**To:** gripper design team
**Subject:** Kick-off, soft pneumatic finger gripper for bakery packing

Builders of packing cells want a ready-made gripper that bolts to their delta robots and sets soft baked goods into trays without marking them. They fit it into their own machines and wash it with the rest of the cell. We plan 300 a year.

**Food**
- The main piece is a mini cupcake of 20 g. It is 35 mm across at the rim, 25 mm high to the rim and 46 mm high with frosting. Nothing may touch the frosting.
- Other pieces are 30 to 45 mm across.
- Cupcakes stand in the tray at 70 mm pitch, with neighbours already in place.

**Grip**
- The cupcake must hold at 10 g in any direction.
- Rated payload is 0.5 kg on slow moves of up to 1 g.
- Allow twice the grip needed on dry food, at a friction of 0.8.
- Grip or release within 0.1 s.
- An emergency stop at 10 g with the rated payload may lose the piece but must not damage the tool.

**Interfaces**
- Robot flange: ISO 9409-1-31.5-4-M5, with 20 mm centring and 5 mm dowel.
- Air port: G1/8. The customer's hose is 12 × 8 mm.
- The customer's control unit gives −0.3 to +1.0 bar, with relief at 1.2 bar.

**Limits**
- At most 110 mm across, air line apart.
- At most 125 mm from flange face to lowest point.
- At most 600 g with the air line.

**Hygiene and service**
- Food contact, 80 °C wash-down, IP69K, no crevices that hold food.
- Wearing parts last 2 million grips. They are changed with the tool on the robot and its air connected.

**Cost**
- Works cost of €450 a tool, and no more than €15,000 for tooling.

Processes and suppliers are open.

## Design

## What the food asks of each finger

The frosting rules out contact from above, so the fingers hold the cake's side below its rim. Friction carries the load, at 0.8 and with the margin of two.

| Case | Load | Force per finger, with margin | Torque 40 mm below the root |
|---|---|---|---|
| 0.5 kg, lifted at 1 g | 0.5 × 2 × 9.81 = 9.8 N | 19.6 / (4 × 0.8) = 6.1 N | 0.25 N m |
| Cupcake, lifted at 10 g | 0.02 × 11 × 9.81 = 2.2 N | 1.4 N | 0.05 N m |
| Cupcake, sideways at 10 g, two fingers rubbing | 2.0 N | 3.92 / (2 × 0.8) = 2.45 N | 0.10 N m |

Sideways at 1 g the 0.5 kg needs the same 6.1 N, as two fingers take the push and two the weight. A hollow rubber finger that fits the tray should press with about 6.5 N at 1 bar on a piece 40 mm across, which is 0.26 N m. At 0.7 bar it should give 3.3 N on the cupcake. Both are estimates still to be tested. The finger is actuator, hinge and return spring in one, so there is no motor, reducer or bearing to size.

## Four fingers on one drilled hub

| Choice | Options | Outcome |
|---|---|---|
| Number of fingers | 2, 3 or 4 | Two would need 12.3 N each and three 8.2 N. Only four stay within 6.5 N. |
| Air to the fingers | Four outside tubes, or bores in the hub | Tubes add fittings and corners to clean. Bores win. |
| Holding the fingers | Four separate clamps, or one common plate | One plate needs four screws in all and leaves fewer seams. |
| Hub material | Stainless, or acetal | About 110 cm³ weighs 0.88 kg in steel, over the whole tool's limit, and 0.16 kg in acetal. |

The opposed roots are 44 mm apart. Gripping surfaces 2 mm proud leave 40 mm when vented, so a 35 mm cake has 2.5 mm clear on each side. Venting is therefore enough to release it.

The height is 39.5 mm of stem, 26 mm of hub and 46.5 mm of finger, 112 mm in all. The tips reach 13.5 mm below the cake's rim, and the frosting stays almost 12 mm below the tool's underside.

## A finger that curls one way

The outer wall has three folds at 14 mm pitch and the inner wall is flat, 3 mm thick. Pressure lengthens the folded side and curls the finger toward the flat side. The folds are about 1.7 to 2 mm thick at their crests so that they bend. Each trough thickens to 3.5 mm, which keeps it from ballooning and leaves a passage 7 to 8 mm deep open under vacuum.

The cake needs about 5° of curl. The empty tips, 23 mm wide, meet at about 11°, when they stand 24 mm apart. At −0.3 bar the fingers should open by 10°, to 55 mm at the tips.

The third fold reaches 41.5 mm from the tool's axis. At 70 mm pitch the next cake's rim starts at 52.5 mm, so 11 mm remains, or about 5.5 mm with the fingers open at −0.3 bar.

## Clamping rubber where no food may lodge

Each finger ends in a flange that is pinched through a stepped window in a steel retainer. A nozzle on the hub, 0.3 mm oversize all round, fills the finger's mouth. It locks the flange in and presses the neck against the window. A bead on the flange seals the air.

Four posts welded to the retainer reach up through the hub and take the top screws. At 1.6 N m an M4 screw pulls with about 1.6 / (0.2 × 0.004) = 2 kN, which acetal would creep under. The posts end 0.05 mm below the acetal, so the screw nips the plastic and then tightens on steel. Headed steel sleeves do the same for the stem screws.

In an 80 °C wash the acetal outgrows the steel at the posts by (110 − 16) × 10⁻⁶ × 60 × 32.5 = 0.18 mm. The 6 mm posts stand in 6.5 mm holes, with 0.25 mm of play on each side, which leaves 0.07 mm for the hole tolerances. The seam ring round the retainer is squeezed upright, from 1.8 to 1.35 mm, so sideways growth doesn't unload it.

A bare joint to the robot would take in wash water and crumbs. The screw holes end 15.75 + 2.75 = 18.5 mm from the axis and the robot's flange ends at 20 mm. The 1.5 mm between them is too little for an O-ring groove. A flat silicone gasket lies on a ledge round the stem's top face instead, and is squeezed from 1 to 0.8 mm before steel meets steel. The M5 screws have rings under 11 mm collars, which reach 15.75 + 5.5 = 21.25 mm and would overhang a 40 mm flange. The stem's flange is therefore 44 mm across, and slopes in to 40 mm at the robot.

## Air in equal shares

Air enters the stem at 30° and meets a 6 mm upright bore. This feeds two 5 mm cross bores in the hub, plugged at their four ends. A 4.5 mm bore drops from each arm into its finger. All four ways are the same length, so the fingers keep in step.

The stem screws lie outside the air passage and behind the retainer, so they need no seals. A push-in reducer takes the customer's 12 mm hose down to a 9.5 mm tube. No cable runs to the tool.

## A crash stop through the stem

Tool and payload weigh about 1 kg, so 10 g gives 100 N. Applied sideways at the hub's underside, it acts 61.5 mm below the flange. The 12 mm shank sees 100 × 61.5 / (π × 12³ / 32) = 36 MPa, against a yield of about 200 MPa for 316. With all of it acting at the food, 45 mm lower, it would be 63 MPa, or about 95 MPa at the shank's 2 mm fillets.

## One mould, the rest from stock

The tooling budget decides the split. Twelve hundred identical fingers a year justify a mould; 300 hubs don't.

| Piece | Material | Process | What that asks of the shape |
|---|---|---|---|
| Finger, 4 | Silicone, 70 Shore A | Moulded straight round a core | A mouth that stretches over the core |
| Hub | Acetal | Milled from both faces, then the four sides | Straight bores, closed by plugs |
| Stem | Stainless 316 | Turned; port cut on an angle plate | Round but for the port and holes |
| Retainer | Stainless 316 | Laser-cut blank, milled | All fits reached from one side |
| Post, 4 | Stainless 316 | Turned, tapped, welded in | A shoulder that sets the height |
| Plug, 4 | Stainless 316 | Turned; hexagon milled | A seal seat cut with the thread |
| Flange gasket | Silicone sheet, 1 mm | Cut on a knife plotter | Flat, and nowhere under 1.5 mm wide |

Screws, dowels, sleeves, O-rings, fitting, reducer and tube are bought; the hose is the customer's. Plugs and top screws share a 6 mm hexagon, so one socket serves both.

## Building it and changing a finger

1. Press the dowels into the stem and fit its gasket and two rings.
2. Press the sleeves into the hub, set it on the stem and drive the four stem screws from below.
3. Screw in the plugs with their rings.
4. Weld the posts into the retainer, dress the welds flush and fit the seam ring.
5. Pinch each finger through its window, lug first.
6. Raise the retainer into the hub. The posts guide the mouths onto the nozzles.
7. Tighten the top screws crosswise, screw in the fitting and test for leaks.
8. Bolt the tool to the robot, with a ring on each screw, and push in the air line.

To change a finger, undo the four top screws and lower the retainer. Stem, hub and air line stay in place.

## Check against the brief

| Target | Verdict |
|---|---|
| 110 mm across | Met: 97 mm over the plug heads |
| 125 mm long | Met: 112 mm |
| 600 g | Not shown; about 0.54 kg with the air line by estimate, to be weighed before release |
| Robot flange, G1/8 port, 12 mm hose | Met: four M5 on 31.5 mm, 19.98 mm spigot, 5 mm dowel; G1/8 thread; 12 mm reducer |
| Frosting untouched, 70 mm pitch | Met: frosting drawn 32 mm across, fingers 35 mm apart; 5.5 mm to the next cake |
| No marks on soft food | To be tested, at 3.3 N a finger on the cupcake |
| Cupcake at 10 g, margin of two | To be tested; estimated 4.9 times upward, 2.7 times sideways at 0.7 bar |
| 0.5 kg at 1 g, margin of two | Missed on small pieces: estimated 2.1 at 40 mm across (untested), 1.7 at 35 mm, less at 30 mm |
| Pieces of 30 to 45 mm | To be tested; a 45 mm piece should enter only about 20 mm between the tips |
| 0.1 s | To be tested |
| 10 g stop | Met for the stem, about 95 MPa against 200; hub, screws and fingers to be tested |
| Food contact, 80 °C wash | Not shown; the materials need declarations, and the polyurethane tube, usually rated to about 60 °C, a hotter grade |
| IP69K, no crevices | To be tested; the joint to the robot has a gasket squeezed by 20%, and a ring under each screw's collar; gaps of 0.5 mm round the retainer and 1 mm at the fitting's release ring must rinse clean or be closed |
| 2 million grips | To be tested; the folds stretch by about a third at 1 bar |
| Change on the robot | Met: four screws, air line left on |
| €450 and €15,000 | Not costed, quotes needed before release; one finger mould, stock-cut pieces and a single retainer serve it |

Three further weak spots stay open. Losing air drops the piece; the buyer must say whether the cell can allow that or needs a valve that holds pressure. Greasy food halves the grip, so a lower rating for it must be agreed too. At 1 bar the first fold should clear the hub's rim by only about 0.6 mm, and the relief valve opens only at 1.2 bar. The clearance there must be worked out, and the rim cut back if they touch.

One miss is still open in the model that follows. Either the fingers press with 6.1 N on pieces under 40 mm across too, or the buyer accepts a lower rating there. Thicker pads would meet a small piece with less curl, but would narrow the way in for a 45 mm one, so it takes trial fingers. This must be settled before the finger mould is ordered and the tool released.

design.py (build123d, millimetres) builds the pieces and their assembly, and ends with product, the parts list, where each made piece names the folder of its shop programs. Its other words: bodies: what moves as one, the first standing still; joins: how the copies of a body hold; joints: a tree, each at 0 in the pose drawn; loose: taken away before the rest moves; order: each copy with the way it comes from, and how far; show: about six seconds of the product at work; stands: false if it is held, hung or bolted down; mounted: what a wall, door or bench holds; tube: a soft hose that may be pinched shut; prop: only held or worked on; flexes: a piece that bends as the hinge; hosted: borne by the machine named in part_of; part_of: the larger machine; yearly: how many are made in a year; spec: the ratings, loads, sizes and flows of such a product; drives: what moves each axis; tools: tool points with their payload.

FILE: design.py
"""Four-finger soft pneumatic food gripper for a delta robot."""
import functools
import math
from bisect import bisect
from itertools import accumulate

from build123d import *


UP = (Align.CENTER, Align.CENTER, Align.MIN)
DOWN = (Align.CENTER, Align.CENTER, Align.MAX)
FINGERS = 4
LEAD_IN = 0.3
PRESS = 0.02  # dowel holes are reamed this much under size
DRILL_POINT = 140
M4, M4_PITCH, M4_CORE = 4, 0.7, 3.3
M5, M5_PITCH, M5_CLEAR = 5, 0.8, 5.5
M6, M6_PITCH = 6, 1
G18, G18_PITCH, G18_CORE = 9.728, 0.907, 8.8  # G1/8, ISO 228

# O-rings: bore, cord
FOOT_RING = (30, 2.5)
PILOT_RING = (8, 1.5)
PLUG_RING = (7.5, 1.5)
FITTING_RING = (9.7, 1.3)
SCREW_RING = (7.5, 1)
HEAD_RING = (9, 1)  # under the flange screws' collars
SEAM_CORD = 1.8
GLAND, THIN_GLAND = 0.8, 0.75  # a ring is squeezed to this share of its cord; the second holds for the screw rings and the seam ring

# Hub: an octagon with a cross of ridges over its air bores. Origin: middle of the lower rim.
HUB_Z = 58
HUB_FLATS, HUB_DIAGONAL, HUB_HEIGHT, HUB_CORNER_R = 88, 85, 26, 18
HUB_TOP_R, HUB_BOTTOM_R, HUB_RIM_CUT = 4.5, 8, 2
SHELF_Z = 19.5
SCOOP_AT, SCOOP_FLOOR_R, SCOOP_SLOPE, SCOOP_BLEND = 36, 24.5, 45, 6
SKIRT, RECESS_DEPTH = 4.5, 4  # recess in which the retainer lies flush with the rim
BORE_Z, BORE_D, BORE_THREAD = 16.5, 5, 13.2  # cross bores
NOZZLE_TIGHT, NOZZLE_LEAD_IN, DROP_D = 0.3, 0.6, 4.5  # a nozzle fills each finger's mouth: it locks the root flange in and presses the neck against its window
AIR_D = 6  # upright bore through stem and hub
TOP_SCREW_AT = 23
STEM_SCREW_AT, STEM_SCREW_LENGTH, STEM_SCREW_SEAT_Z = 8, 20, 12
POST_HOLE, COUNTERBORE = 6.5, 9.5  # for the retainer's posts, with room for the acetal to grow in an 80 C wash, and for the stem sleeves' heads
SLEEVE_HOLE, SLEEVE_D, SLEEVE_BORE, KNURL_D, KNURL_LONG, SLEEVE_HEAD = 6, 5.9, 4.4, 6.08, 4, (9, 1)
NIP = 0.05  # sleeves and posts are this much shorter than the acetal: a screw nips it, and then puts its 2 kN on steel

# Stem. Origin: middle of the face that stands on the hub.
FLANGE_D, FLANGE_Z, FLANGE_THICK, FLANGE_CIRCLE = 44, 35.5, 4, 31.5  # ISO 9409-1-31.5-4-M5, wide enough for the screws' collars
ROBOT_FLANGE_D, GASKET_BORE, GASKET_THICK = 40, 36, 1  # the gasket lies on a ledge round the top face, so that steel still meets steel
GASKET_LEDGE = GLAND * GASKET_THICK
GASKET_STRETCH = 0.05  # the gasket is cut this much smaller than the raised face that it grips
FLANGE_SCREW_SEAT_D, FLANGE_SCREW_COLLAR_D, FLANGE_SCREW_HEXAGON, FLANGE_SCREW_HEAD = 9.3, 11, 8, 3.5
SPIGOT_D, SPIGOT_HIGH, SPIGOT_BORE = 19.98, 2.5, 14  # for the robot's 20 H7 centring
FLANGE_DOWEL, FLANGE_DOWEL_IN, FLANGE_SCREW_LENGTH = (5, 8), 3.2, 10  # the dowel stops on the floor of its hole
SHANK_D, SHANK_R = 12, 2
DOME_D, DOME_HIGH, DOME_CHAMFER, DOME_R = 29.5, 17.5, 5.5, 2
FOOT_D, FOOT_THICK, FOOT_R, FOOT_EDGE_R = 35, 1.5, 2, 0.7
FOOT_GAP = GLAND * FOOT_RING[1]
PILOT_D, PILOT_PLAY, PILOT_LONG, PILOT_NOSE = 12, 0.05, 3.5, 1
PILOT_DEPTH = PILOT_LONG + GLAND * PILOT_RING[1]
HUB_DOWEL, HUB_DOWEL_AT, HUB_DOWEL_IN, HUB_DOWEL_DRILL, HUB_DOWEL_HOLE = (3, 8), 11, 4.5, 5, (3.05, 4)
STEM_TAP, STEM_DRILL, STEM_AIR_TOP = 7.2, 8.5, 8
PORT_Z, PORT_RISE, PORT_FACE, PORT_SPOT = 5.3, 30, 12, 18  # ISO 16030: a sealing face of 15 across, and room for a body of 17.5
PORT_TAP, PORT_DRILL = 9.3, 10.8  # 7 of full thread behind the tap's lead

# Finger: silicone of 70 Shore A. Origin: middle of the flat wall's face where it leaves the retainer; +x is outward.
# It is moulded straight, and so stands here vented, 2.5 clear of the cake; in the grip, air curls its tip 4 further in
ROOT_R = 22
FIRST_FOLD, FOLD_PITCH = 7.5, 14
FOLDS = [FIRST_FOLD + k * FOLD_PITCH for k in range(3)]
TROUGHS = [s + FOLD_PITCH / 2 for s in FOLDS[:2]]
FOLD_WALL, FLAT_WALL, CAVITY_END = 1.5, 3, 37.5  # the folds bend, the flat wall doesn't stretch
# Where the folded wall swells: its thickness there, and how far the swell reaches. The hoops keep the troughs from ballooning, and the passage open under vacuum
NECK_WALL, HOOP_WALL, END_WALL = (2.5, 5), (3.5, 4), (2.5, 2)
FACE_R = 2.5
CAVITY_R, CAVITY_END_R = 4, 2
# Length along the finger, half width at the flat wall, half width at the back, depth.
FINGER_ROWS = [
    (0, 14, 14, 12.5), (1.5, 14, 14.5, 13.5),  # neck
    (3.5, 14, 16, 17), (5.5, 14, 19.5, 22.5), (FOLDS[0], 14, 20.5, 24), (10, 14, 19.5, 22), (12.5, 14, 15, 16),  # first fold
    (TROUGHS[0], 14, 14, 14.5),
    (16.5, 14, 15, 16), (19, 14, 19.5, 21.5), (FOLDS[1], 14, 20.5, 23), (24, 14, 19.5, 21), (26.5, 14, 15, 15),  # second fold
    (TROUGHS[1], 14, 14, 13.5),
    (30.5, 14, 15, 14.5), (33, 14, 19, 18), (FOLDS[2], 14, 20, 19.5), (38, 14, 18.5, 17),  # third fold
    (40.5, 14, 15.5, 10.5), (43.5, 13, 13.5, 4), (46.5, 11.5, 11.5, -0.5),  # wedge
]
FINGER_LENGTH = FINGER_ROWS[-1][0]
FINGER_SECTIONS = 53
PAD_HIGH, PAD_WIDE, PAD_LONG, PAD_SLOPE, PAD_R, PAD_EDGE_R = 2, 23, 10, 45, 3.5, 1.2  # a pad on the flat wall opposite each of the upper folds
TIP_PAD = (29, 33)  # the flat wall rises to the pads' height between these, and stays so to the tip
# The curl is taken as a turn of the chord about the flat wall
BEND_AT = 3
OPENS, GRIPS, CLOSES = -10, 5, 11  # at -0.3 bar (tips 55 apart), on the cake, and empty, where the four tips meet (24 apart); vented is 0 (40 apart)
COLLAR_WIDE, COLLAR_THICK, MOUTH_FLARE = 1.5, 2.5, 0.6  # root flange: with the mouth pinched shut it is no larger than its window
BEAD_R, BEAD_HIGH = 0.6, 0.5  # the air seal on the root flange, which the hub presses flat
LUG_WIDE, LUG_OUT = 12, 3  # on the flange's inner side: a finger that faces outward won't drop into its step

RETAINER_THICK, RETAINER_GAP, RETAINER_BEVEL = RECESS_DEPTH, 0.5, 1.8  # the bevel lays the seam open to the wash, right up to the ring
STEP_PLAY = 0.5  # room for the root flange to bulge
NECK_LONG = RETAINER_THICK - COLLAR_THICK
# The seam ring lies on a ledge round the plate and is squeezed upright against the hub, so it keeps its squeeze when the acetal grows in an 80 C wash.
SEAM_WIDE, SEAM_HIGH = 2.2, THIN_GLAND * SEAM_CORD
RETAINER_Z = HUB_Z + RECESS_DEPTH - RETAINER_THICK

POST_D, POST_HIGH = 6, SHELF_Z - RECESS_DEPTH - NIP
POST_PIN, POST_PLAY, WELD_CHAMFER = 4, 0.02, 0.5
WELD_DEPTH = 1.5  # the pin's end is bevelled for the weld, which carries the top screw's pull and torque
POST_TAP, POST_DRILL = 10, 11.2  # a blind thread, so that no hole passes the seam ring

# Plugs and top screws share one 6 mm hexagon. Plugs are set to 0.3 N m, M4 screws to 1.6 N m. All screws are A4-70, with food-grade thread locker.
HEXAGON, HEAD_LAND = 6, 0.2
PLUG_COLLAR_D, PLUG_COLLAR, PLUG_HEAD, PLUG_LONG = 10.5, 0.8, 2.5, 11.5
PLUG_GAP = GLAND * PLUG_RING[1]
PLUG_RELIEF_D, PLUG_RELIEF, PLUG_TIP = 4.6, 1.5, 0.7
TOP_SCREW_COLLAR_D, TOP_SCREW_RIM, TOP_SCREW_COLLAR, TOP_SCREW_HEAD, TOP_SCREW_LENGTH = 9.5, 0.3, 1, 2.5, 8
TOP_SCREW_SEAT_D, TOP_SCREW_GAP = 7.8, THIN_GLAND * SCREW_RING[1]  # the seat bears on post and hub; the ring is stretched round it, and carries no preload

# Air line
TUBE_D, TUBE_BORE = 9.5, 6.4  # 3/8 x 1/4 inch
HOSE_D, HOSE_BORE = 12, 8
FITTING_D, FITTING_LONG, FITTING_STUB, RELEASE_D, RELEASE_LONG = 13.5, 12.5, 5.5, 12.5, 2.5
FITTING_SEAM_AT, FITTING_SEAM = 10, 0.4  # where the collet's cap meets the body
COUPLING_D, COUPLING_WAIST, COUPLING_LONG, COUPLING_NECK = 17, 13, 48, 22
COUPLING_RING_D, COUPLING_RING_LONG = 14.5, 1.5  # release ring at each end
PUSHED_IN = 13
TUBE_WAY = [(-7, -43, 111), (-39, -59, 121)]
COUPLING_AT, COUPLING_WAY = (-81, -62, 131), (-9, -2, 4)
HOSE_END, HOSE_END_WAY = (-167, -79, 183), (-6, -1, 5)

# The cupcake that it holds
CAKE_BASE_D, CAKE_TOP_D, CAKE_HIGH, CAKE_AWAY = 29, 35, 25, 40
SWIRLS = [(11.5, 4.5), (8, 4), (4.5, 3.5), (1, 3)]  # ring radius and bead radius of each turn of frosting

STEM_Z = HUB_Z + HUB_HEIGHT
DROP_AT = ROOT_R + (FLAT_WALL + FINGER_ROWS[0][3] - NECK_WALL[0]) / 2
SIDES = ["right", "back", "left", "front"]
QUARTERS = [Rot(0, 0, 90 * k) for k in range(FINGERS)]
ROOTS = [q * Pos(ROOT_R, 0, RETAINER_Z) for q in QUARTERS]
PLUG_SEATS = [q * Location((HUB_FLATS / 2, 0, BORE_Z), (0, 90, 0)) for q in QUARTERS]
PORT = Location((0, 0, PORT_Z), (90 - PORT_RISE, 0, 0)) * Pos(0, 0, PORT_FACE)
FITTING_PLACE = Pos(0, 0, STEM_Z) * PORT
COUPLING_PLACE = Plane(COUPLING_AT, z_dir=COUPLING_WAY).location


def octagon(inset=0):
    """The hub's outline, drawn in by inset."""
    with BuildSketch() as outline:
        Rectangle(HUB_FLATS - 2 * inset, HUB_FLATS - 2 * inset)
        Rectangle(HUB_DIAGONAL - 2 * inset, HUB_DIAGONAL - 2 * inset, rotation=45, mode=Mode.INTERSECT)
        fillet(outline.vertices(), HUB_CORNER_R - inset)
    return outline.sketch


def d_section(face, back, near, far, face_r, back_r):
    """A finger's section: flat at x = near, rounded at x = far; face and back are the half widths there."""
    with BuildSketch() as section:
        Polygon((near, -face), (far, -back), (far, back), (near, face), align=None)
        fillet(section.vertices().group_by(Axis.X)[0], face_r)
        fillet(section.vertices().group_by(Axis.X)[-1], back_r)
    return section.sketch


def neck_section(grown=0):
    """The finger's neck, grown all round."""
    _, half, _, depth = FINGER_ROWS[0]
    return d_section(half + grown, half + grown, -grown, depth + grown, FACE_R + grown, depth / 2 + grown)


def collar_section(grown=0):
    """The root flange with its lug, grown all round."""
    with BuildSketch() as section:
        add(neck_section(COLLAR_WIDE + grown))
        with Locations((-COLLAR_WIDE, 0)):
            SlotOverall(LUG_WIDE + 2 * grown, 2 * (LUG_OUT + grown), rotation=90)
    return section.sketch


def finger_row(s):
    """Half widths and depth at s, on smooth curves through the rows."""
    rows = FINGER_ROWS
    rates = [[(v - u) / (b[0] - a[0]) for u, v in zip(a, b)] for a, b in zip(rows, rows[1:])]
    slopes = [rates[0], *([2 * p * q / (p + q) if p * q > 0 else 0 for p, q in zip(a, b)] for a, b in zip(rates, rates[1:])), rates[-1]]
    s = min(max(s, 0), FINGER_LENGTH)
    k = max(i for i in range(len(rows) - 1) if rows[i][0] <= s)
    step = rows[k + 1][0] - rows[k][0]
    t = (s - rows[k][0]) / step
    return [(1 + 2 * t) * (1 - t) ** 2 * a + t * (1 - t) ** 2 * step * p + t * t * (3 - 2 * t) * b + t * t * (t - 1) * step * q
            for a, b, p, q in zip(rows[k], rows[k + 1], slopes[k], slopes[k + 1])][1:]


def wall_at(s):
    """The folded wall: thin on the folds, swelling at the neck, in the troughs and at the tip."""
    swells = [(0, NECK_WALL), *[(at, HOOP_WALL) for at in TROUGHS], (CAVITY_END, END_WALL)]
    return FOLD_WALL + sum((wall - FOLD_WALL) * math.exp(-((s - at) / reach) ** 2) for at, (wall, reach) in swells)


def cavity_row(s):
    """The finger's row one wall further in, measured square to the folds."""
    turns = [math.radians(a) for a in range(-90, 91, 3)]
    near = [(finger_row(s + wall_at(s) * math.sin(a)), wall_at(s) * math.cos(a)) for a in turns]
    return [min(row[i] - wall for row, wall in near) for i in range(3)]


def even_stations(row, end):
    """Places from the root to end, at even steps along the folded back."""
    fine = [end * k / 800 for k in range(801)]
    back = [(s, row(s)[2]) for s in fine]
    run = [0, *accumulate(math.dist(a, b) for a, b in zip(back, back[1:]))]
    return [fine[bisect(run, run[-1] * k / (FINGER_SECTIONS - 1) - 0.001)] for k in range(FINGER_SECTIONS)]


def skin_sizes(s):
    face, back, far = finger_row(s)
    t = min(max((s - TIP_PAD[0]) / (TIP_PAD[1] - TIP_PAD[0]), 0), 1)
    near = -PAD_HIGH * t * t * (3 - 2 * t)
    return face, back, near, far, min(FACE_R, (far - near) / 4), (far - near) / 2


def cavity_sizes(s):
    """The corners are as round as the room allows, and so is the closed end."""
    face, back, far = cavity_row(s)
    end = CAVITY_END_R - math.sqrt(CAVITY_END_R ** 2 - (0.9 * max(s - CAVITY_END + CAVITY_END_R, 0)) ** 2)
    face, near = face - end, FLAT_WALL + end
    face_r = min(CAVITY_R, 0.45 * (far - near))
    lean = math.tan(math.pi / 4 + math.atan2(back - face, far - near) / 2)
    return face, back, near, far, face_r, min((far - wall_at(s)) / 2, (0.95 * math.hypot(far - near, back - face) - face_r / lean) / lean)


def mouth_section(grown=0):
    """The finger's air opening, grown all round."""
    face, back, near, far, face_r, back_r = cavity_sizes(0)
    return d_section(face + grown, back + grown, near - grown, far + grown, face_r + grown, back_r + grown)


def round_cord(d, path):
    """A round cord along a closed path."""
    with BuildPart() as ring:
        with BuildSketch(Plane(path @ 0, z_dir=path % 0)):
            Circle(d / 2)
        sweep(path=path)
    return ring.part


def grip_pad():
    """Stands on x = 0, toward -x."""
    with BuildPart() as pad:
        with BuildSketch(Plane.ZY) as foot:
            RectangleRounded(PAD_LONG, PAD_WIDE, PAD_R)
        extrude(amount=PAD_HIGH, taper=90 - PAD_SLOPE)
        fillet(pad.edges().group_by(Axis.X)[0], PAD_EDGE_R)
        extrude(foot.sketch, -FLAT_WALL / 2)
    return pad.part


@functools.cache
def finger_skin():
    with BuildPart() as skin:
        loft([Pos(0, 0, -s) * d_section(*skin_sizes(s)) for s in even_stations(finger_row, FINGER_LENGTH)])
        extrude(neck_section(), NECK_LONG)
        extrude(Pos(0, 0, NECK_LONG) * collar_section(), COLLAR_THICK)
        with Locations((0, 0, NECK_LONG + COLLAR_THICK + BEAD_HIGH - BEAD_R)):
            add(round_cord(2 * BEAD_R, neck_section(COLLAR_WIDE / 2).wire()))
        with Locations(*[(0, 0, -s) for s in FOLDS[:2]]):
            add(grip_pad())
    return skin.part


@functools.cache
def finger_cavity():
    with BuildPart() as cavity:
        loft([Pos(0, 0, -s) * d_section(*cavity_sizes(s)) for s in even_stations(cavity_row, CAVITY_END)])
        extrude(mouth_section(), NECK_LONG)
        loft([Pos(0, 0, NECK_LONG) * mouth_section(), Pos(0, 0, NECK_LONG + COLLAR_THICK) * mouth_section(MOUTH_FLARE)])
    return cavity.part


def make_finger():
    with BuildPart() as finger:
        add(finger_skin())
        add(finger_cavity(), mode=Mode.SUBTRACT)
    return finger.part


def drilled(d, depth):
    """A blind hole with the drill's point, from z = 0 down."""
    with BuildPart() as hole:
        with BuildSketch(Plane.XZ):
            Polygon((0, 0), (0, -depth - d / 2 / math.tan(math.radians(DRILL_POINT / 2))), (d / 2, -depth), (d / 2, 0), align=None)
        revolve(axis=Axis.Z)
    return hole.part


def mouth(d):
    """The lead-in chamfer of a hole of d that opens at z = 0."""
    with BuildPart() as cone:
        Cone(d / 2, d / 2 + LEAD_IN, LEAD_IN, align=DOWN)
    return cone.part


def make_hub():
    rise = HUB_HEIGHT - SHELF_Z
    underside = Plane.XY.rotated((180, 0, 0))
    with BuildPart() as hub:
        # Four scoops leave the cross of ridges standing.
        with Locations((0, 0, -HUB_RIM_CUT)):
            Box(2 * HUB_FLATS, 2 * HUB_FLATS, HUB_HEIGHT + HUB_RIM_CUT, align=UP)
        with Locations((0, 0, SHELF_Z)), GridLocations(2 * SCOOP_AT, 2 * SCOOP_AT, 2, 2):
            Cone(SCOOP_FLOOR_R, SCOOP_FLOOR_R + rise / math.tan(math.radians(SCOOP_SLOPE)), rise, align=UP, mode=Mode.SUBTRACT)
        fillet(hub.edges().filter_by(GeomType.CIRCLE), SCOOP_BLEND)
        # Outline, with both edges rounded for wash-down.
        extrude(octagon(), HUB_HEIGHT, both=True, mode=Mode.INTERSECT)
        outline = octagon().wire()
        upper = [e for e in hub.edges() if (e @ 0.5).Z > SHELF_Z - 1 and outline.distance_to(((e @ 0.5).X, (e @ 0.5).Y, 0)) < 0.001]
        fillet(upper, HUB_TOP_R)
        fillet(hub.edges().group_by(Axis.Z)[0], HUB_BOTTOM_R)
        split(bisect_by=Plane.XY)
        # Recess for the retainer, with the four nozzles left standing in it.
        with BuildSketch():
            add(octagon(SKIRT))
            with PolarLocations(ROOT_R, FINGERS):
                add(mouth_section(NOZZLE_TIGHT), mode=Mode.SUBTRACT)
        extrude(amount=RECESS_DEPTH, mode=Mode.SUBTRACT)
        *nozzles, rim = hub.faces().filter_by(Plane.XY).group_by(Axis.Z)[0].sort_by(SortBy.AREA)
        chamfer(rim.inner_wires()[0].edges(), LEAD_IN)
        chamfer([edge for face in nozzles for edge in face.edges()], NOZZLE_LEAD_IN)
        # Air: pilot seat, upright bore, two cross bores and four drops.
        with Locations((0, 0, HUB_HEIGHT)):
            Cylinder(PILOT_D / 2, PILOT_DEPTH, align=DOWN, mode=Mode.SUBTRACT)
            add([mouth(PILOT_D), drilled(AIR_D, HUB_HEIGHT - BORE_Z + AIR_D / 2)], mode=Mode.SUBTRACT)
        with Locations(*PLUG_SEATS[:2]):
            Cylinder(BORE_D / 2, HUB_FLATS, align=DOWN, mode=Mode.SUBTRACT)
        with Locations(*PLUG_SEATS):
            Cylinder(M6 / 2, BORE_THREAD, align=DOWN, mode=Mode.SUBTRACT)
        with Locations(underside), PolarLocations(DROP_AT, FINGERS):
            add(drilled(DROP_D, BORE_Z), mode=Mode.SUBTRACT)
        # Posts, sleeves and dowel.
        with Locations(underside.offset(-RECESS_DEPTH)), GridLocations(2 * TOP_SCREW_AT, 2 * TOP_SCREW_AT, 2, 2):
            Cylinder(POST_HOLE / 2, HUB_HEIGHT, align=DOWN, mode=Mode.SUBTRACT)
            add(mouth(POST_HOLE), mode=Mode.SUBTRACT)
        with Locations(underside), GridLocations(2 * STEM_SCREW_AT, 2 * STEM_SCREW_AT, 2, 2):
            CounterBoreHole(SLEEVE_HOLE / 2, COUNTERBORE / 2, STEM_SCREW_SEAT_Z)
            with Locations((0, 0, -STEM_SCREW_SEAT_Z)):
                add(mouth(SLEEVE_HOLE), mode=Mode.SUBTRACT)
        with Locations((0, HUB_DOWEL_AT, HUB_HEIGHT)):
            add([drilled(*HUB_DOWEL_HOLE), mouth(HUB_DOWEL_HOLE[0])], mode=Mode.SUBTRACT)
    return hub.part


def stem_profile():
    """Half section of the turned stem, radius along x and height along y."""
    pilot, nose = (PILOT_D - PILOT_PLAY) / 2, PILOT_RING[0] / 2
    rim, top = FOOT_GAP + FOOT_THICK, FLANGE_Z + FLANGE_THICK
    ledge = top - GASKET_LEDGE
    # Radius, height, and the corner's round (+) or chamfer (-).
    corners = [
        (0, -PILOT_LONG - PILOT_NOSE, 0), (nose, -PILOT_LONG - PILOT_NOSE, 0), (nose, -PILOT_LONG, 0), (pilot, -PILOT_LONG, -LEAD_IN), (pilot, 0, 0),
        (FOOT_RING[0] / 2, 0, -LEAD_IN), (FOOT_RING[0] / 2, FOOT_GAP, 0), (FOOT_D / 2, FOOT_GAP, 0), (FOOT_D / 2, rim, FOOT_EDGE_R), (DOME_D / 2, rim, FOOT_R),
        (DOME_D / 2, DOME_HIGH - DOME_CHAMFER, DOME_R), (DOME_D / 2 - DOME_CHAMFER, DOME_HIGH, DOME_R), (SHANK_D / 2, DOME_HIGH, SHANK_R),
        (SHANK_D / 2, FLANGE_Z, SHANK_R), (FLANGE_D / 2, FLANGE_Z, -LEAD_IN), (FLANGE_D / 2, ledge - (FLANGE_D - ROBOT_FLANGE_D) / 2, 0),
        (ROBOT_FLANGE_D / 2, ledge, 0), (GASKET_BORE / 2, ledge, 0), (GASKET_BORE / 2, top, 0), (SPIGOT_D / 2, top, 0),
        (SPIGOT_D / 2, top + SPIGOT_HIGH, -LEAD_IN), (SPIGOT_BORE / 2, top + SPIGOT_HIGH, 0), (SPIGOT_BORE / 2, top, 0), (0, top, 0),
    ]
    with BuildSketch() as profile:
        Polygon(*[c[:2] for c in corners], align=None)
        for r, z, edge in corners:
            if edge:
                (fillet if edge > 0 else chamfer)(profile.vertices().sort_by_distance((r, z, 0))[0], abs(edge))
    return profile.sketch


def make_stem():
    underside = Plane.XY.rotated((180, 0, 0))
    with BuildPart() as stem:
        revolve(Plane.XZ * stem_profile(), Axis.Z)
        # Robot flange, ISO 9409-1-31.5-4-M5.
        with Locations((0, 0, FLANGE_Z)):
            with PolarLocations(FLANGE_CIRCLE / 2, 4, 45):
                Cylinder(M5_CLEAR / 2, FLANGE_THICK, align=UP, mode=Mode.SUBTRACT)
            with Locations((0, FLANGE_CIRCLE / 2, FLANGE_THICK)):
                Cylinder((FLANGE_DOWEL[0] - PRESS) / 2, FLANGE_DOWEL_IN, align=DOWN, mode=Mode.SUBTRACT)
                add(mouth(FLANGE_DOWEL[0] - PRESS), mode=Mode.SUBTRACT)
        # Seat on the hub.
        with Locations(underside):
            with GridLocations(2 * STEM_SCREW_AT, 2 * STEM_SCREW_AT, 2, 2):
                add(drilled(M4_CORE, STEM_DRILL), mode=Mode.SUBTRACT)
                Cylinder(M4 / 2, STEM_TAP, align=DOWN, mode=Mode.SUBTRACT)
            with Locations((0, -HUB_DOWEL_AT)):
                add([drilled(HUB_DOWEL[0] - PRESS, HUB_DOWEL_DRILL), mouth(HUB_DOWEL[0] - PRESS)], mode=Mode.SUBTRACT)
            with Locations((0, 0, PILOT_LONG + PILOT_NOSE)):
                add(drilled(AIR_D, PILOT_LONG + PILOT_NOSE + STEM_AIR_TOP), mode=Mode.SUBTRACT)
        # Air port, G1/8 with a spot face.
        with Locations(PORT):
            Cylinder(PORT_SPOT / 2, FITTING_LONG, align=UP, mode=Mode.SUBTRACT)
            add(drilled(G18_CORE, PORT_DRILL), mode=Mode.SUBTRACT)
            Cylinder(G18 / 2, PORT_TAP, align=DOWN, mode=Mode.SUBTRACT)
    return stem.part


def make_flange_gasket():
    """Cut from sheet, with notches for the screws and the dowel."""
    with BuildPart() as gasket:
        with BuildSketch():
            Circle(ROBOT_FLANGE_D / 2)
            Circle((GASKET_BORE - GASKET_STRETCH) / 2, mode=Mode.SUBTRACT)
            with PolarLocations(FLANGE_CIRCLE / 2, 4, 45):
                Circle(M5_CLEAR / 2, mode=Mode.SUBTRACT)
            with Locations((0, FLANGE_CIRCLE / 2)):
                Circle(M5_CLEAR / 2, mode=Mode.SUBTRACT)
        extrude(amount=GASKET_THICK)
    return gasket.part


def make_retainer():
    with BuildPart() as retainer:
        extrude(octagon(SKIRT + RETAINER_GAP), RETAINER_THICK - SEAM_HIGH)
        chamfer(retainer.edges().group_by(Axis.Z)[0], RETAINER_BEVEL)
        # The seam ring is stretched round the raised middle.
        extrude(octagon(SKIRT + SEAM_WIDE), RETAINER_THICK)
        # Stepped windows, both edges broken so that they don't cut the rubber.
        with BuildSketch():
            with PolarLocations(ROOT_R, FINGERS):
                add(neck_section())
        extrude(amount=RETAINER_THICK, mode=Mode.SUBTRACT)
        with BuildSketch(Plane.XY.offset(RETAINER_THICK)):
            with PolarLocations(ROOT_R, FINGERS):
                add(collar_section(STEP_PLAY))
        extrude(amount=-COLLAR_THICK, mode=Mode.SUBTRACT)
        underside, steps = retainer.faces().filter_by(Plane.XY).group_by(Axis.Z)[:2]
        chamfer([e for face in underside + steps for w in face.inner_wires() for e in w.edges()], LEAD_IN)
        # Seats for the posts, with a chamfer underneath that the weld fills.
        with Locations((0, 0, RETAINER_THICK)), GridLocations(2 * TOP_SCREW_AT, 2 * TOP_SCREW_AT, 2, 2):
            Hole(POST_PIN / 2)
            add(mouth(POST_PIN), mode=Mode.SUBTRACT)
        with GridLocations(2 * TOP_SCREW_AT, 2 * TOP_SCREW_AT, 2, 2):
            Cone(POST_PIN / 2 + WELD_CHAMFER, POST_PIN / 2, WELD_CHAMFER, align=UP, mode=Mode.SUBTRACT)
    return retainer.part


def make_post():
    with BuildPart() as post:
        Cylinder(POST_D / 2, POST_HIGH, align=UP)
        Cylinder((POST_PIN - POST_PLAY) / 2, RETAINER_THICK, align=DOWN)
        chamfer(post.edges().sort_by(Axis.Z)[0], WELD_DEPTH)
        chamfer(post.edges().sort_by(Axis.Z)[-1], LEAD_IN)
        with Locations((0, 0, POST_HIGH)):
            add(drilled(M4_CORE, POST_DRILL), mode=Mode.SUBTRACT)
            Cylinder(M4 / 2, POST_TAP, align=DOWN, mode=Mode.SUBTRACT)
    return post.part


def hexagon_head(flats, z, high):
    """A hexagon from z up, its corners turned off at 30 degrees."""
    corner = flats / math.sqrt(3)
    with BuildPart() as head:
        with BuildSketch(Plane.XZ):
            Polygon((0, z), (corner, z), (corner, z + high - (corner - flats / 2 + HEAD_LAND) / math.sqrt(3)), (flats / 2 - HEAD_LAND, z + high), (0, z + high), align=None)
        revolve(axis=Axis.Z)
        with BuildSketch(Plane.XY.offset(z)):
            RegularPolygon(flats / 2, 6, major_radius=False)
        extrude(amount=high, mode=Mode.INTERSECT)
    return head.part


def make_plug():
    top = PLUG_GAP + PLUG_COLLAR
    with BuildPart() as plug:
        with BuildSketch(Plane.XZ):
            Polygon((0, -PLUG_LONG), (M6 / 2 - PLUG_TIP, -PLUG_LONG), (M6 / 2, PLUG_TIP - PLUG_LONG), (M6 / 2, -PLUG_RELIEF), (PLUG_RELIEF_D / 2, -PLUG_RELIEF),
                    (PLUG_RELIEF_D / 2, 0), (PLUG_RING[0] / 2, 0), (PLUG_RING[0] / 2, PLUG_GAP), (PLUG_COLLAR_D / 2, PLUG_GAP),
                    (PLUG_COLLAR_D / 2, top - LEAD_IN), (PLUG_COLLAR_D / 2 - LEAD_IN, top), (0, top), align=None)
        revolve(axis=Axis.Z)
        add(hexagon_head(HEXAGON, top, PLUG_HEAD))
    return plug.part


def shank(d, length):
    with BuildPart() as part:
        Cylinder(d / 2, length, align=DOWN)
        chamfer(part.edges().sort_by(Axis.Z)[0], 0.12 * d)
    return part.part


def collar_screw(d, length, flats, head, seat_d, collar_d):
    """Hygienic hexagon screw, with a seat for a sealing ring under its collar."""
    top = TOP_SCREW_GAP + TOP_SCREW_COLLAR
    with BuildPart() as screw:
        with BuildSketch(Plane.XZ):
            Polygon((0, 0), (seat_d / 2, 0), (seat_d / 2, TOP_SCREW_GAP), (collar_d / 2, TOP_SCREW_GAP),
                    (collar_d / 2, TOP_SCREW_GAP + TOP_SCREW_RIM), (flats / math.sqrt(3) + HEAD_LAND, top), (0, top), align=None)
        revolve(axis=Axis.Z)
        add([hexagon_head(flats, top, head), shank(d, length)])
    return screw.part


def make_top_screw():
    return collar_screw(M4, TOP_SCREW_LENGTH, HEXAGON, TOP_SCREW_HEAD, TOP_SCREW_SEAT_D, TOP_SCREW_COLLAR_D)


def make_stem_sleeve():
    """Headed compression limiter for M4. Origin: the face of the head that stops on the hub."""
    length = HUB_HEIGHT - STEM_SCREW_SEAT_Z - NIP
    with BuildPart() as sleeve:
        Cylinder(SLEEVE_D / 2, length, align=UP)
        chamfer(sleeve.edges().sort_by(Axis.Z)[-1], LEAD_IN)
        Cylinder(SLEEVE_HEAD[0] / 2, SLEEVE_HEAD[1], align=DOWN)
        with Locations((0, 0, length / 3)):
            Cylinder(KNURL_D / 2, KNURL_LONG)
        Hole(SLEEVE_BORE / 2)
    return sleeve.part


def make_flange_screw():
    return collar_screw(M5, FLANGE_SCREW_LENGTH, FLANGE_SCREW_HEXAGON, FLANGE_SCREW_HEAD, FLANGE_SCREW_SEAT_D, FLANGE_SCREW_COLLAR_D)


def make_stem_screw():
    """ISO 4762 M4."""
    with BuildPart() as screw:
        Cylinder(3.5, 4, align=UP)
        chamfer(screw.edges().sort_by(Axis.Z)[-1], 0.35)
        with BuildSketch(Plane.XY.offset(4)):
            RegularPolygon(1.5, 6, major_radius=False)
        extrude(amount=-2.2, mode=Mode.SUBTRACT)
        add(shank(M4, STEM_SCREW_LENGTH))
    return screw.part


def make_dowel(d, length):
    """ISO 2338."""
    with BuildPart() as dowel:
        Cylinder(d / 2, length, align=UP)
        chamfer(dowel.edges().filter_by(GeomType.CIRCLE), d / 10)
    return dowel.part


def make_o_ring(bore, cord):
    with BuildPart() as ring:
        Torus((bore + cord) / 2, cord / 2)
    return ring.part


def make_seam_ring():
    """An O-ring as it lies round the retainer."""
    with BuildPart() as ring:
        add(round_cord(SEAM_CORD, octagon(SKIRT + SEAM_WIDE - SEAM_CORD / 2).wire()))
    return ring.part


def make_fitting():
    """Straight push-in fitting, G1/8, with a hexagon socket inside. Origin: the face that seats."""
    top = FITTING_LONG + RELEASE_LONG
    with BuildPart() as fitting:
        Cylinder(FITTING_D / 2, FITTING_LONG, align=UP)
        chamfer(fitting.edges().sort_by(Axis.Z)[-1], 0.8)
        with Locations((0, 0, FITTING_SEAM_AT)):
            Torus(FITTING_D / 2, FITTING_SEAM / 2, mode=Mode.SUBTRACT)
        Cylinder(TUBE_D / 2 + 0.8, top, align=UP)
        with Locations((0, 0, top)):
            Cylinder(RELEASE_D / 2, RELEASE_LONG - 1, align=DOWN)
        fillet(fitting.edges().sort_by(Axis.Z)[-1], 0.6)
        Cylinder(FITTING_D / 2 - 0.3, GLAND * FITTING_RING[1], align=UP, mode=Mode.SUBTRACT)
        with Locations((0, 0, GLAND * FITTING_RING[1])):
            Cylinder(G18 / 2, FITTING_STUB + GLAND * FITTING_RING[1], align=DOWN)
        with Locations((0, 0, top)):
            Cylinder(TUBE_D / 2, PUSHED_IN, align=DOWN, mode=Mode.SUBTRACT)
        with BuildSketch():
            RegularPolygon(HEXAGON / 2, 6, major_radius=False)
        extrude(amount=top, both=True, mode=Mode.SUBTRACT)
    return fitting.part


def make_coupling():
    """Push-in reducer. Origin: the mouth that takes the blue tube."""
    body, waist, ring = COUPLING_D / 2, COUPLING_WAIST / 2, COUPLING_RING_D / 2
    start, end = COUPLING_RING_LONG, COUPLING_LONG - COUPLING_RING_LONG
    with BuildPart() as coupling:
        with BuildSketch(Plane.XZ) as profile:
            Polygon((TUBE_D / 2, 0), (ring, 0), (ring, start), (body, start), (body, COUPLING_NECK - 5), (waist, COUPLING_NECK - 2), (waist, COUPLING_NECK + 1),
                    (body, COUPLING_NECK + 4), (body, end), (ring, end), (ring, COUPLING_LONG), (HOSE_D / 2, COUPLING_LONG), (HOSE_D / 2, COUPLING_LONG - PUSHED_IN),
                    (TUBE_BORE / 2, COUPLING_LONG - PUSHED_IN), (TUBE_BORE / 2, PUSHED_IN), (TUBE_D / 2, PUSHED_IN), align=None)
            fillet(profile.vertices().filter_by_position(Axis.Y, COUPLING_NECK - 6, COUPLING_NECK + 5), 1.8)
            fillet([v for v in profile.vertices() if v.X > ring + 0.1 and abs(v.Y - COUPLING_NECK) > 10], 1)
        revolve(axis=Axis.Z)
    return coupling.part


def hose(d, bore, path):
    with BuildPart() as part:
        with BuildSketch(Plane(path @ 0, z_dir=path % 0)):
            Circle(d / 2)
            Circle(bore / 2, mode=Mode.SUBTRACT)
        sweep(path=path)
    return part.part


def along(place, z):
    return (place * Pos(0, 0, z)).position


def make_tube():
    """From the fitting to the coupling, in the product's coordinates."""
    out = FITTING_LONG + RELEASE_LONG
    with BuildLine() as way:
        first = Line(along(FITTING_PLACE, out - PUSHED_IN), along(FITTING_PLACE, out))
        last = Line(along(COUPLING_PLACE, 0), along(COUPLING_PLACE, PUSHED_IN))
        Spline(first @ 1, *TUBE_WAY, last @ 0, tangents=(first % 1, last % 0))
    return hose(TUBE_D, TUBE_BORE, Wire(way.edges()))


def make_supply_hose():
    """The end of the hose from the control unit, in the product's coordinates."""
    with BuildLine() as way:
        first = Line(along(COUPLING_PLACE, COUPLING_LONG - PUSHED_IN), along(COUPLING_PLACE, COUPLING_LONG))
        Spline(first @ 1, HOSE_END, tangents=(first % 1, HOSE_END_WAY))
    return hose(HOSE_D, HOSE_BORE, Wire(way.edges()))


def make_cake():
    with BuildPart() as cake:
        Cone(CAKE_BASE_D / 2, CAKE_TOP_D / 2, CAKE_HIGH, align=UP)
        fillet(cake.edges().filter_by(GeomType.CIRCLE), 1.5)
    return cake.part


def make_frosting():
    with BuildPart() as frosting:
        with BuildSketch(Plane.XZ):
            z = 0
            for ring, bead in SWIRLS:
                with Locations((0, z + bead / 2)):
                    SlotCenterToCenter(2 * ring, 2 * bead)
                z += 1.4 * bead
            Rectangle(CAKE_TOP_D, CAKE_TOP_D, align=(Align.MIN, Align.MIN), mode=Mode.INTERSECT)
        revolve(axis=Axis.Z)
    return frosting.part


if __name__ == "__main__":
    finger, plug, plug_ring = make_finger(), make_plug(), make_o_ring(*PLUG_RING)
    top_screw, screw_ring, post = make_top_screw(), make_o_ring(*SCREW_RING), make_post()
    stem_screw, stem_sleeve, flange_screw = make_stem_screw(), make_stem_sleeve(), make_flange_screw()
    head_ring = make_o_ring(*HEAD_RING)
    flange_place = Rot(0, 0, 45) * Location((FLANGE_CIRCLE / 2, 0, STEM_Z + FLANGE_Z), (180, 0, 0))
    shelf_place = Pos(TOP_SCREW_AT, TOP_SCREW_AT, HUB_Z + SHELF_Z)
    seat_place = Pos(STEM_SCREW_AT, STEM_SCREW_AT, HUB_Z + STEM_SCREW_SEAT_Z)
    assembly = Compound(children=[
        Location((0, 0, STEM_Z)) * make_stem(),  # Stem-1
        Location((0, FLANGE_CIRCLE / 2, STEM_Z + FLANGE_Z + FLANGE_THICK - FLANGE_DOWEL_IN)) * make_dowel(*FLANGE_DOWEL),  # Flange dowel-1
        Location((0, 0, STEM_Z + FLANGE_Z + FLANGE_THICK - GASKET_LEDGE)) * make_flange_gasket(),  # Flange gasket-1
        *[q * flange_place * flange_screw for q in QUARTERS],  # Flange screw
        *[q * flange_place * Pos(0, 0, TOP_SCREW_GAP / 2) * head_ring for q in QUARTERS],  # Head ring
        Location((0, HUB_DOWEL_AT, STEM_Z + HUB_DOWEL_IN - HUB_DOWEL[1])) * make_dowel(*HUB_DOWEL),  # Hub dowel-1
        Location((0, 0, STEM_Z + FOOT_GAP / 2)) * make_o_ring(*FOOT_RING),  # Foot ring-1
        Location((0, 0, STEM_Z - (PILOT_LONG + PILOT_DEPTH) / 2)) * make_o_ring(*PILOT_RING),  # Pilot ring-1
        Location((0, 0, HUB_Z)) * make_hub(),  # Hub-1
        *[q * seat_place * stem_sleeve for q in QUARTERS],  # Stem sleeve
        *[q * seat_place * Location((0, 0, -SLEEVE_HEAD[1]), (180, 0, 0)) * stem_screw for q in QUARTERS],  # Stem screw
        *[Pos(0, 0, HUB_Z) * seat * plug for seat in PLUG_SEATS],  # Plug
        *[Pos(0, 0, HUB_Z) * seat * Pos(0, 0, PLUG_GAP / 2) * plug_ring for seat in PLUG_SEATS],  # Plug ring
        Location((0, 0, RETAINER_Z)) * make_retainer(),  # Retainer-1
        *[q * Pos(TOP_SCREW_AT, TOP_SCREW_AT, RETAINER_Z + RETAINER_THICK) * post for q in QUARTERS],  # Post
        Location((0, 0, RETAINER_Z + RETAINER_THICK - SEAM_HIGH / 2)) * make_seam_ring(),  # Seam ring-1
        *[root * finger for root in ROOTS],  # Finger
        *[q * shelf_place * top_screw for q in QUARTERS],  # Top screw
        *[q * shelf_place * Pos(0, 0, TOP_SCREW_GAP / 2) * screw_ring for q in QUARTERS],  # Screw ring
        FITTING_PLACE * make_fitting(),  # Fitting-1
        FITTING_PLACE * Pos(0, 0, GLAND * FITTING_RING[1] / 2) * make_o_ring(*FITTING_RING),  # Fitting ring-1
        Location() * make_tube(),  # Tube-1
        COUPLING_PLACE * make_coupling(),  # Coupling-1
        Location() * make_supply_hose(),  # Supply hose-1
        Location() * make_cake(),  # Cake-1
        Location((0, 0, CAKE_HIGH)) * make_frosting(),  # Frosting-1
    ])


def copies(name):
    return [f"{name}-{k + 1}" for k in range(FINGERS)]


def outward(k):
    return tuple(along(PLUG_SEATS[k % FINGERS], 1) - PLUG_SEATS[k % FINGERS].position)


def in_finger(k, s, depth):
    return tuple((ROOTS[k] * Pos(depth, 0, -s)).position)


def curl(angle):
    """One air line: all four fingers take the same shape."""
    return {f"{side} finger": angle for side in SIDES}


def screwed(male, d, pitch, start, end):
    return {"male": male, "d": d, "pitch": pitch, "from": tuple(start), "to": tuple(end)}


def with_ring(k, screw="Top screw", ring="Screw ring", up=1, ring_travel=10, travel=15):
    """The ring is stretched onto the screw's seat, where it stays, and both go in from above, or from below if up is -1."""
    name = f"{screw.lower()} {k + 1} with its ring"
    return [{"group": name, "steps": [{"put": [f"{screw}-{k + 1}"]}, {"put": [f"{ring}-{k + 1}"], "from": [0, 0, -up], "travel": ring_travel}]},
            {"put": [f"@{name}"], "from": [0, 0, up], "travel": travel}]


STAINLESS = {"material": "stainless steel 316", "finish": "stainless steel"}
ORANGE_SILICONE = {"material": "silicone", "finish": "#c8552d rubber"}
PORT_WAY, LINE_WAY = tuple(Plane(PORT).z_dir), tuple(Vector(COUPLING_WAY).normalized())

product = {
    "name": "Soft pneumatic four-finger food gripper",
    "yearly": 300,
    "part_of": "delta robot",
    "stands": False,
    "mounted": ["Stem-1", "Supply hose-1"],  # the hose is tied to the robot and runs on to the control unit; only its end is drawn
    "pieces": {
        "Stem": {"folder": "stem", **STAINLESS, "threads": [screwed(False, G18, G18_PITCH, along(PORT, 0), along(PORT, -PORT_TAP))]},
        "Hub": {"folder": "hub", "material": "acetal (POM)", "finish": "white plastic",
                "threads": [screwed(False, M6, M6_PITCH, along(seat, 0), along(seat, -BORE_THREAD)) for seat in PLUG_SEATS]},
        "Finger": {"folder": "finger", "material": "silicone", "finish": "#1630e0 rubber"},
        "Retainer": {"folder": "retainer", **STAINLESS},
        "Post": {"folder": "post", **STAINLESS, "threads": [screwed(False, M4, M4_PITCH, (0, 0, POST_HIGH), (0, 0, POST_HIGH - POST_TAP))]},
        "Plug": {"folder": "plug", **STAINLESS, "threads": [screwed(True, M6, M6_PITCH, (0, 0, -PLUG_RELIEF), (0, 0, -PLUG_LONG))]},
        "Top screw": {"bought": "hygienic hexagon collar screw M4x8 with a seat for a sealing ring, 6 across flats, A4", **STAINLESS,
                      "threads": [screwed(True, M4, M4_PITCH, (0, 0, 0), (0, 0, -TOP_SCREW_LENGTH))]},
        "Screw ring": {"bought": "ORING 7.5x1", **ORANGE_SILICONE, "finish": "#8c4a36 rubber"},
        "Stem sleeve": {"bought": "headed knurled compression limiter for M4, 6 x 15, stainless", **STAINLESS},
        "Stem screw": {"bought": "ISO4762 M4x20", **STAINLESS},
        "Flange gasket": {"folder": "gasket", **ORANGE_SILICONE},
        "Flange screw": {"bought": "hygienic hexagon collar screw M5x10 with a seat for a sealing ring, 8 across flats, A4", **STAINLESS, "hosted": True,
                         "threads": [screwed(True, M5, M5_PITCH, (0, 0, 0), (0, 0, -FLANGE_SCREW_LENGTH))]},
        "Head ring": {"bought": "ORING 9x1", **ORANGE_SILICONE},
        "Flange dowel": {"bought": "ISO2338 5x8", **STAINLESS},
        "Hub dowel": {"bought": "ISO2338 3x8", **STAINLESS},
        "Foot ring": {"bought": "ORING 30x2.5", **ORANGE_SILICONE},
        "Pilot ring": {"bought": "ORING 8x1.5", **ORANGE_SILICONE},
        "Plug ring": {"bought": "ORING 7.5x1.5", **ORANGE_SILICONE, "finish": "#8c4a36 rubber"},
        "Seam ring": {"bought": "O-ring 74 x 1.8, silicone", **ORANGE_SILICONE},
        "Fitting": {"bought": "push-in fitting G1/8 for 3/8 inch tube, with collet and tube seal", **STAINLESS,
                    "threads": [screwed(True, G18, G18_PITCH, (0, 0, 0), (0, 0, -FITTING_STUB))]},
        "Fitting ring": {"bought": "ORING 9.7x1.3", **ORANGE_SILICONE},
        "Tube": {"bought": "polyurethane tube 3/8 x 1/4 inch", "material": "TPU", "finish": "#1238d8 plastic", "tube": TUBE_D},
        "Coupling": {"bought": "push-in reducer, 12 mm to 3/8 inch", "material": "PBT-GF30", "finish": "black plastic"},
        "Supply hose": {"bought": "polyurethane hose 12 x 8", "material": "TPU", "finish": "black plastic", "tube": HOSE_D},
        "Cake": {"bought": "mini cupcake", "finish": "#e3cf86 paint", "grams": 12, "prop": True},
        "Frosting": {"bought": "mini cupcake", "finish": "#1b8fd6 paint", "grams": 8, "prop": True},
    },
    "bodies": {"tool": ["Stem-1"], **{f"{side} finger": [finger] for side, finger in zip(SIDES, copies("Finger"))}, "cupcake": ["Cake-1", "Frosting-1"]},
    "joins": [["Flange dowel-1", "Stem-1", "press"], ["Hub dowel-1", "Stem-1", "press"],
              # The gasket fits snugly round the stem's raised face, until the robot's flange pinches it
              ["Flange gasket-1", "Stem-1", "press"],
              *[[sleeve, "Hub-1", "press"] for sleeve in copies("Stem sleeve")],
              # TIG with 316L filler, to the root of the bevel, from the underside only; dressed flush, so that no crevice faces the food. The shoulder has no bead.
              *[[post, "Retainer-1", "weld"] for post in copies("Post")],
              # The tubes are pushed in by hand and held by toothed collets, which a ring releases
              ["Tube-1", "Fitting-1", "press"], ["Tube-1", "Coupling-1", "press"], ["Supply hose-1", "Coupling-1", "press"]],
    "joints": [
        *[{"name": f"{side} finger", "type": "hinge", "on": "tool", "moves": f"{side} finger", "at": in_finger(k, BEND_AT, FLAT_WALL / 2),
           "axis": outward(k + 1), "range": [OPENS, CLOSES], "flexes": f"Finger-{k + 1}"} for k, side in enumerate(SIDES)],
        {"name": "let go", "type": "slide", "on": "tool", "moves": "cupcake", "at": [0, 0, 0], "axis": [0, 0, -1], "range": [0, CAKE_AWAY], "loose": True},
    ],
    # Supply: one air line at -0.3 to +1.0 bar from a control unit in its own cabinet, which holds the valves, sensor and stop circuit. The tool has no electrics.
    # The unit's relief valve is set to 1.2 bar. At 1 bar the folds stretch by a third at most, and the first stays 0.6 clear of the hub's rim.
    # Torque: 6.5 N at 1 bar, 40 mm from the root. At a friction of 0.8 four fingers hold 21 N on a piece 40 across.
    # The cupcake is gripped at 0.7 bar, 3.3 N a finger: at 10 g that holds it four times over upright, and twice over sideways, where only two fingers rub.
    # Each finger is its own actuator, and the hub only feeds and holds it
    "drives": [{"joint": f"{side} finger", "by": ["Hub-1", f"Finger-{k + 1}"], "rated": 0.26, "peak": 0.26, "speed": 600} for k, side in enumerate(SIDES)],
    "tools": [{"on": "Hub-1", "at": [0, 0, CAKE_HIGH / 2], "payload_kg": 0.5}],
    "spec": {
        "grams": 564,  # an estimate: 523 for the tool, 21 for the air line, 20 for the cupcake
        "ip": 69,
        "mates": [["Stem-1", "PCD 31.5"], ["Stem-1", "G1/8"]],
        # Working pressure; the rated load on the fingers, lifted at 1 g; and for the strength of hub and stem, a crash stop at 10 g with the rated load.
        "loads": [*[{"in": finger, "bar": 1} for finger in copies("Finger")],
                  *[{"on": finger, "newtons": 2.5, "way": [0, 0, -1], "at": in_finger(k, CAVITY_END, -PAD_HIGH)} for k, finger in enumerate(copies("Finger"))],
                  {"on": "Hub-1", "newtons": 100, "way": [1, 0, 0], "at": [0, 0, HUB_Z]}],
        "flows": [{"of": "air", "bar": 1, "in": tuple(along(COUPLING_PLACE, COUPLING_LONG / 2)), "bore": 4.5,
                   "out": in_finger(k, FOLDS[2], 3 * FLAT_WALL)} for k in range(FINGERS)],
    },
    "order": [
        {"put": ["Stem-1"]},
        {"put": ["Flange dowel-1"], "from": [0, 0, 1], "travel": 10},
        {"put": ["Flange gasket-1"], "from": [0, 0, 1], "travel": 10},
        {"put": ["Hub dowel-1", "Foot ring-1", "Pilot ring-1"], "from": [0, 0, -1], "travel": 12},
        {"group": "hub", "steps": [{"put": ["Hub-1"]}, {"put": copies("Stem sleeve"), "from": [0, 0, -1], "travel": 28}]},
        {"put": ["@hub"], "from": [0, 0, -1], "travel": 15},
        {"put": copies("Stem screw"), "from": [0, 0, -1], "travel": 35},
        *[step for k, side in enumerate(SIDES) for step in (
            {"group": f"{side} plug", "steps": [{"put": [f"Plug-{k + 1}"]}, {"put": [f"Plug ring-{k + 1}"], "from": outward(k + 2), "travel": 12}]},
            {"put": [f"@{side} plug"], "from": outward(k), "travel": 15})],
        {"group": "fingers", "steps": [
            {"put": ["Retainer-1"]},
            {"put": copies("Post"), "from": [0, 0, 1], "travel": 6},
            {"put": ["Seam ring-1"], "from": [0, 0, 1], "travel": 20},
            # Each root flange is pinched shut, led through its window lug first, and springs out into the step.
            {"put": copies("Finger"), "from": [0, 0, -1], "travel": 10}]},
        # The posts find their holes first, and guide the mouths onto the nozzles.
        {"put": ["@fingers"], "from": [0, 0, -1], "travel": 22},
        *[step for k in range(FINGERS) for step in with_ring(k)],
        {"group": "inlet", "steps": [{"put": ["Fitting-1"]}, {"put": ["Fitting ring-1"], "from": tuple(-v for v in PORT_WAY), "travel": 8}]},
        {"put": ["@inlet"], "from": PORT_WAY, "travel": 15},
        *[step for k in range(FINGERS) for step in with_ring(k, "Flange screw", "Head ring", -1, 12, 11)],
        {"put": ["Tube-1"], "from": PORT_WAY, "travel": 16},
        {"put": ["Coupling-1"], "from": LINE_WAY, "travel": 16},
        {"put": ["Supply hose-1"], "from": LINE_WAY, "travel": 16},
        {"put": ["Cake-1", "Frosting-1"], "from": [0, 0, -1], "travel": CAKE_AWAY},
    ],
    "show": [
        {"move": curl(GRIPS), "seconds": 0.8},
        {"move": curl(0), "seconds": 0.6},
        {"move": {"let go": CAKE_AWAY}, "seconds": 0.8},
        {"move": curl(CLOSES), "seconds": 0.9},
        {"move": curl(OPENS), "seconds": 1},
        {"move": {"let go": 0}, "seconds": 0.9},
        {"move": curl(GRIPS), "seconds": 1},
    ],
}
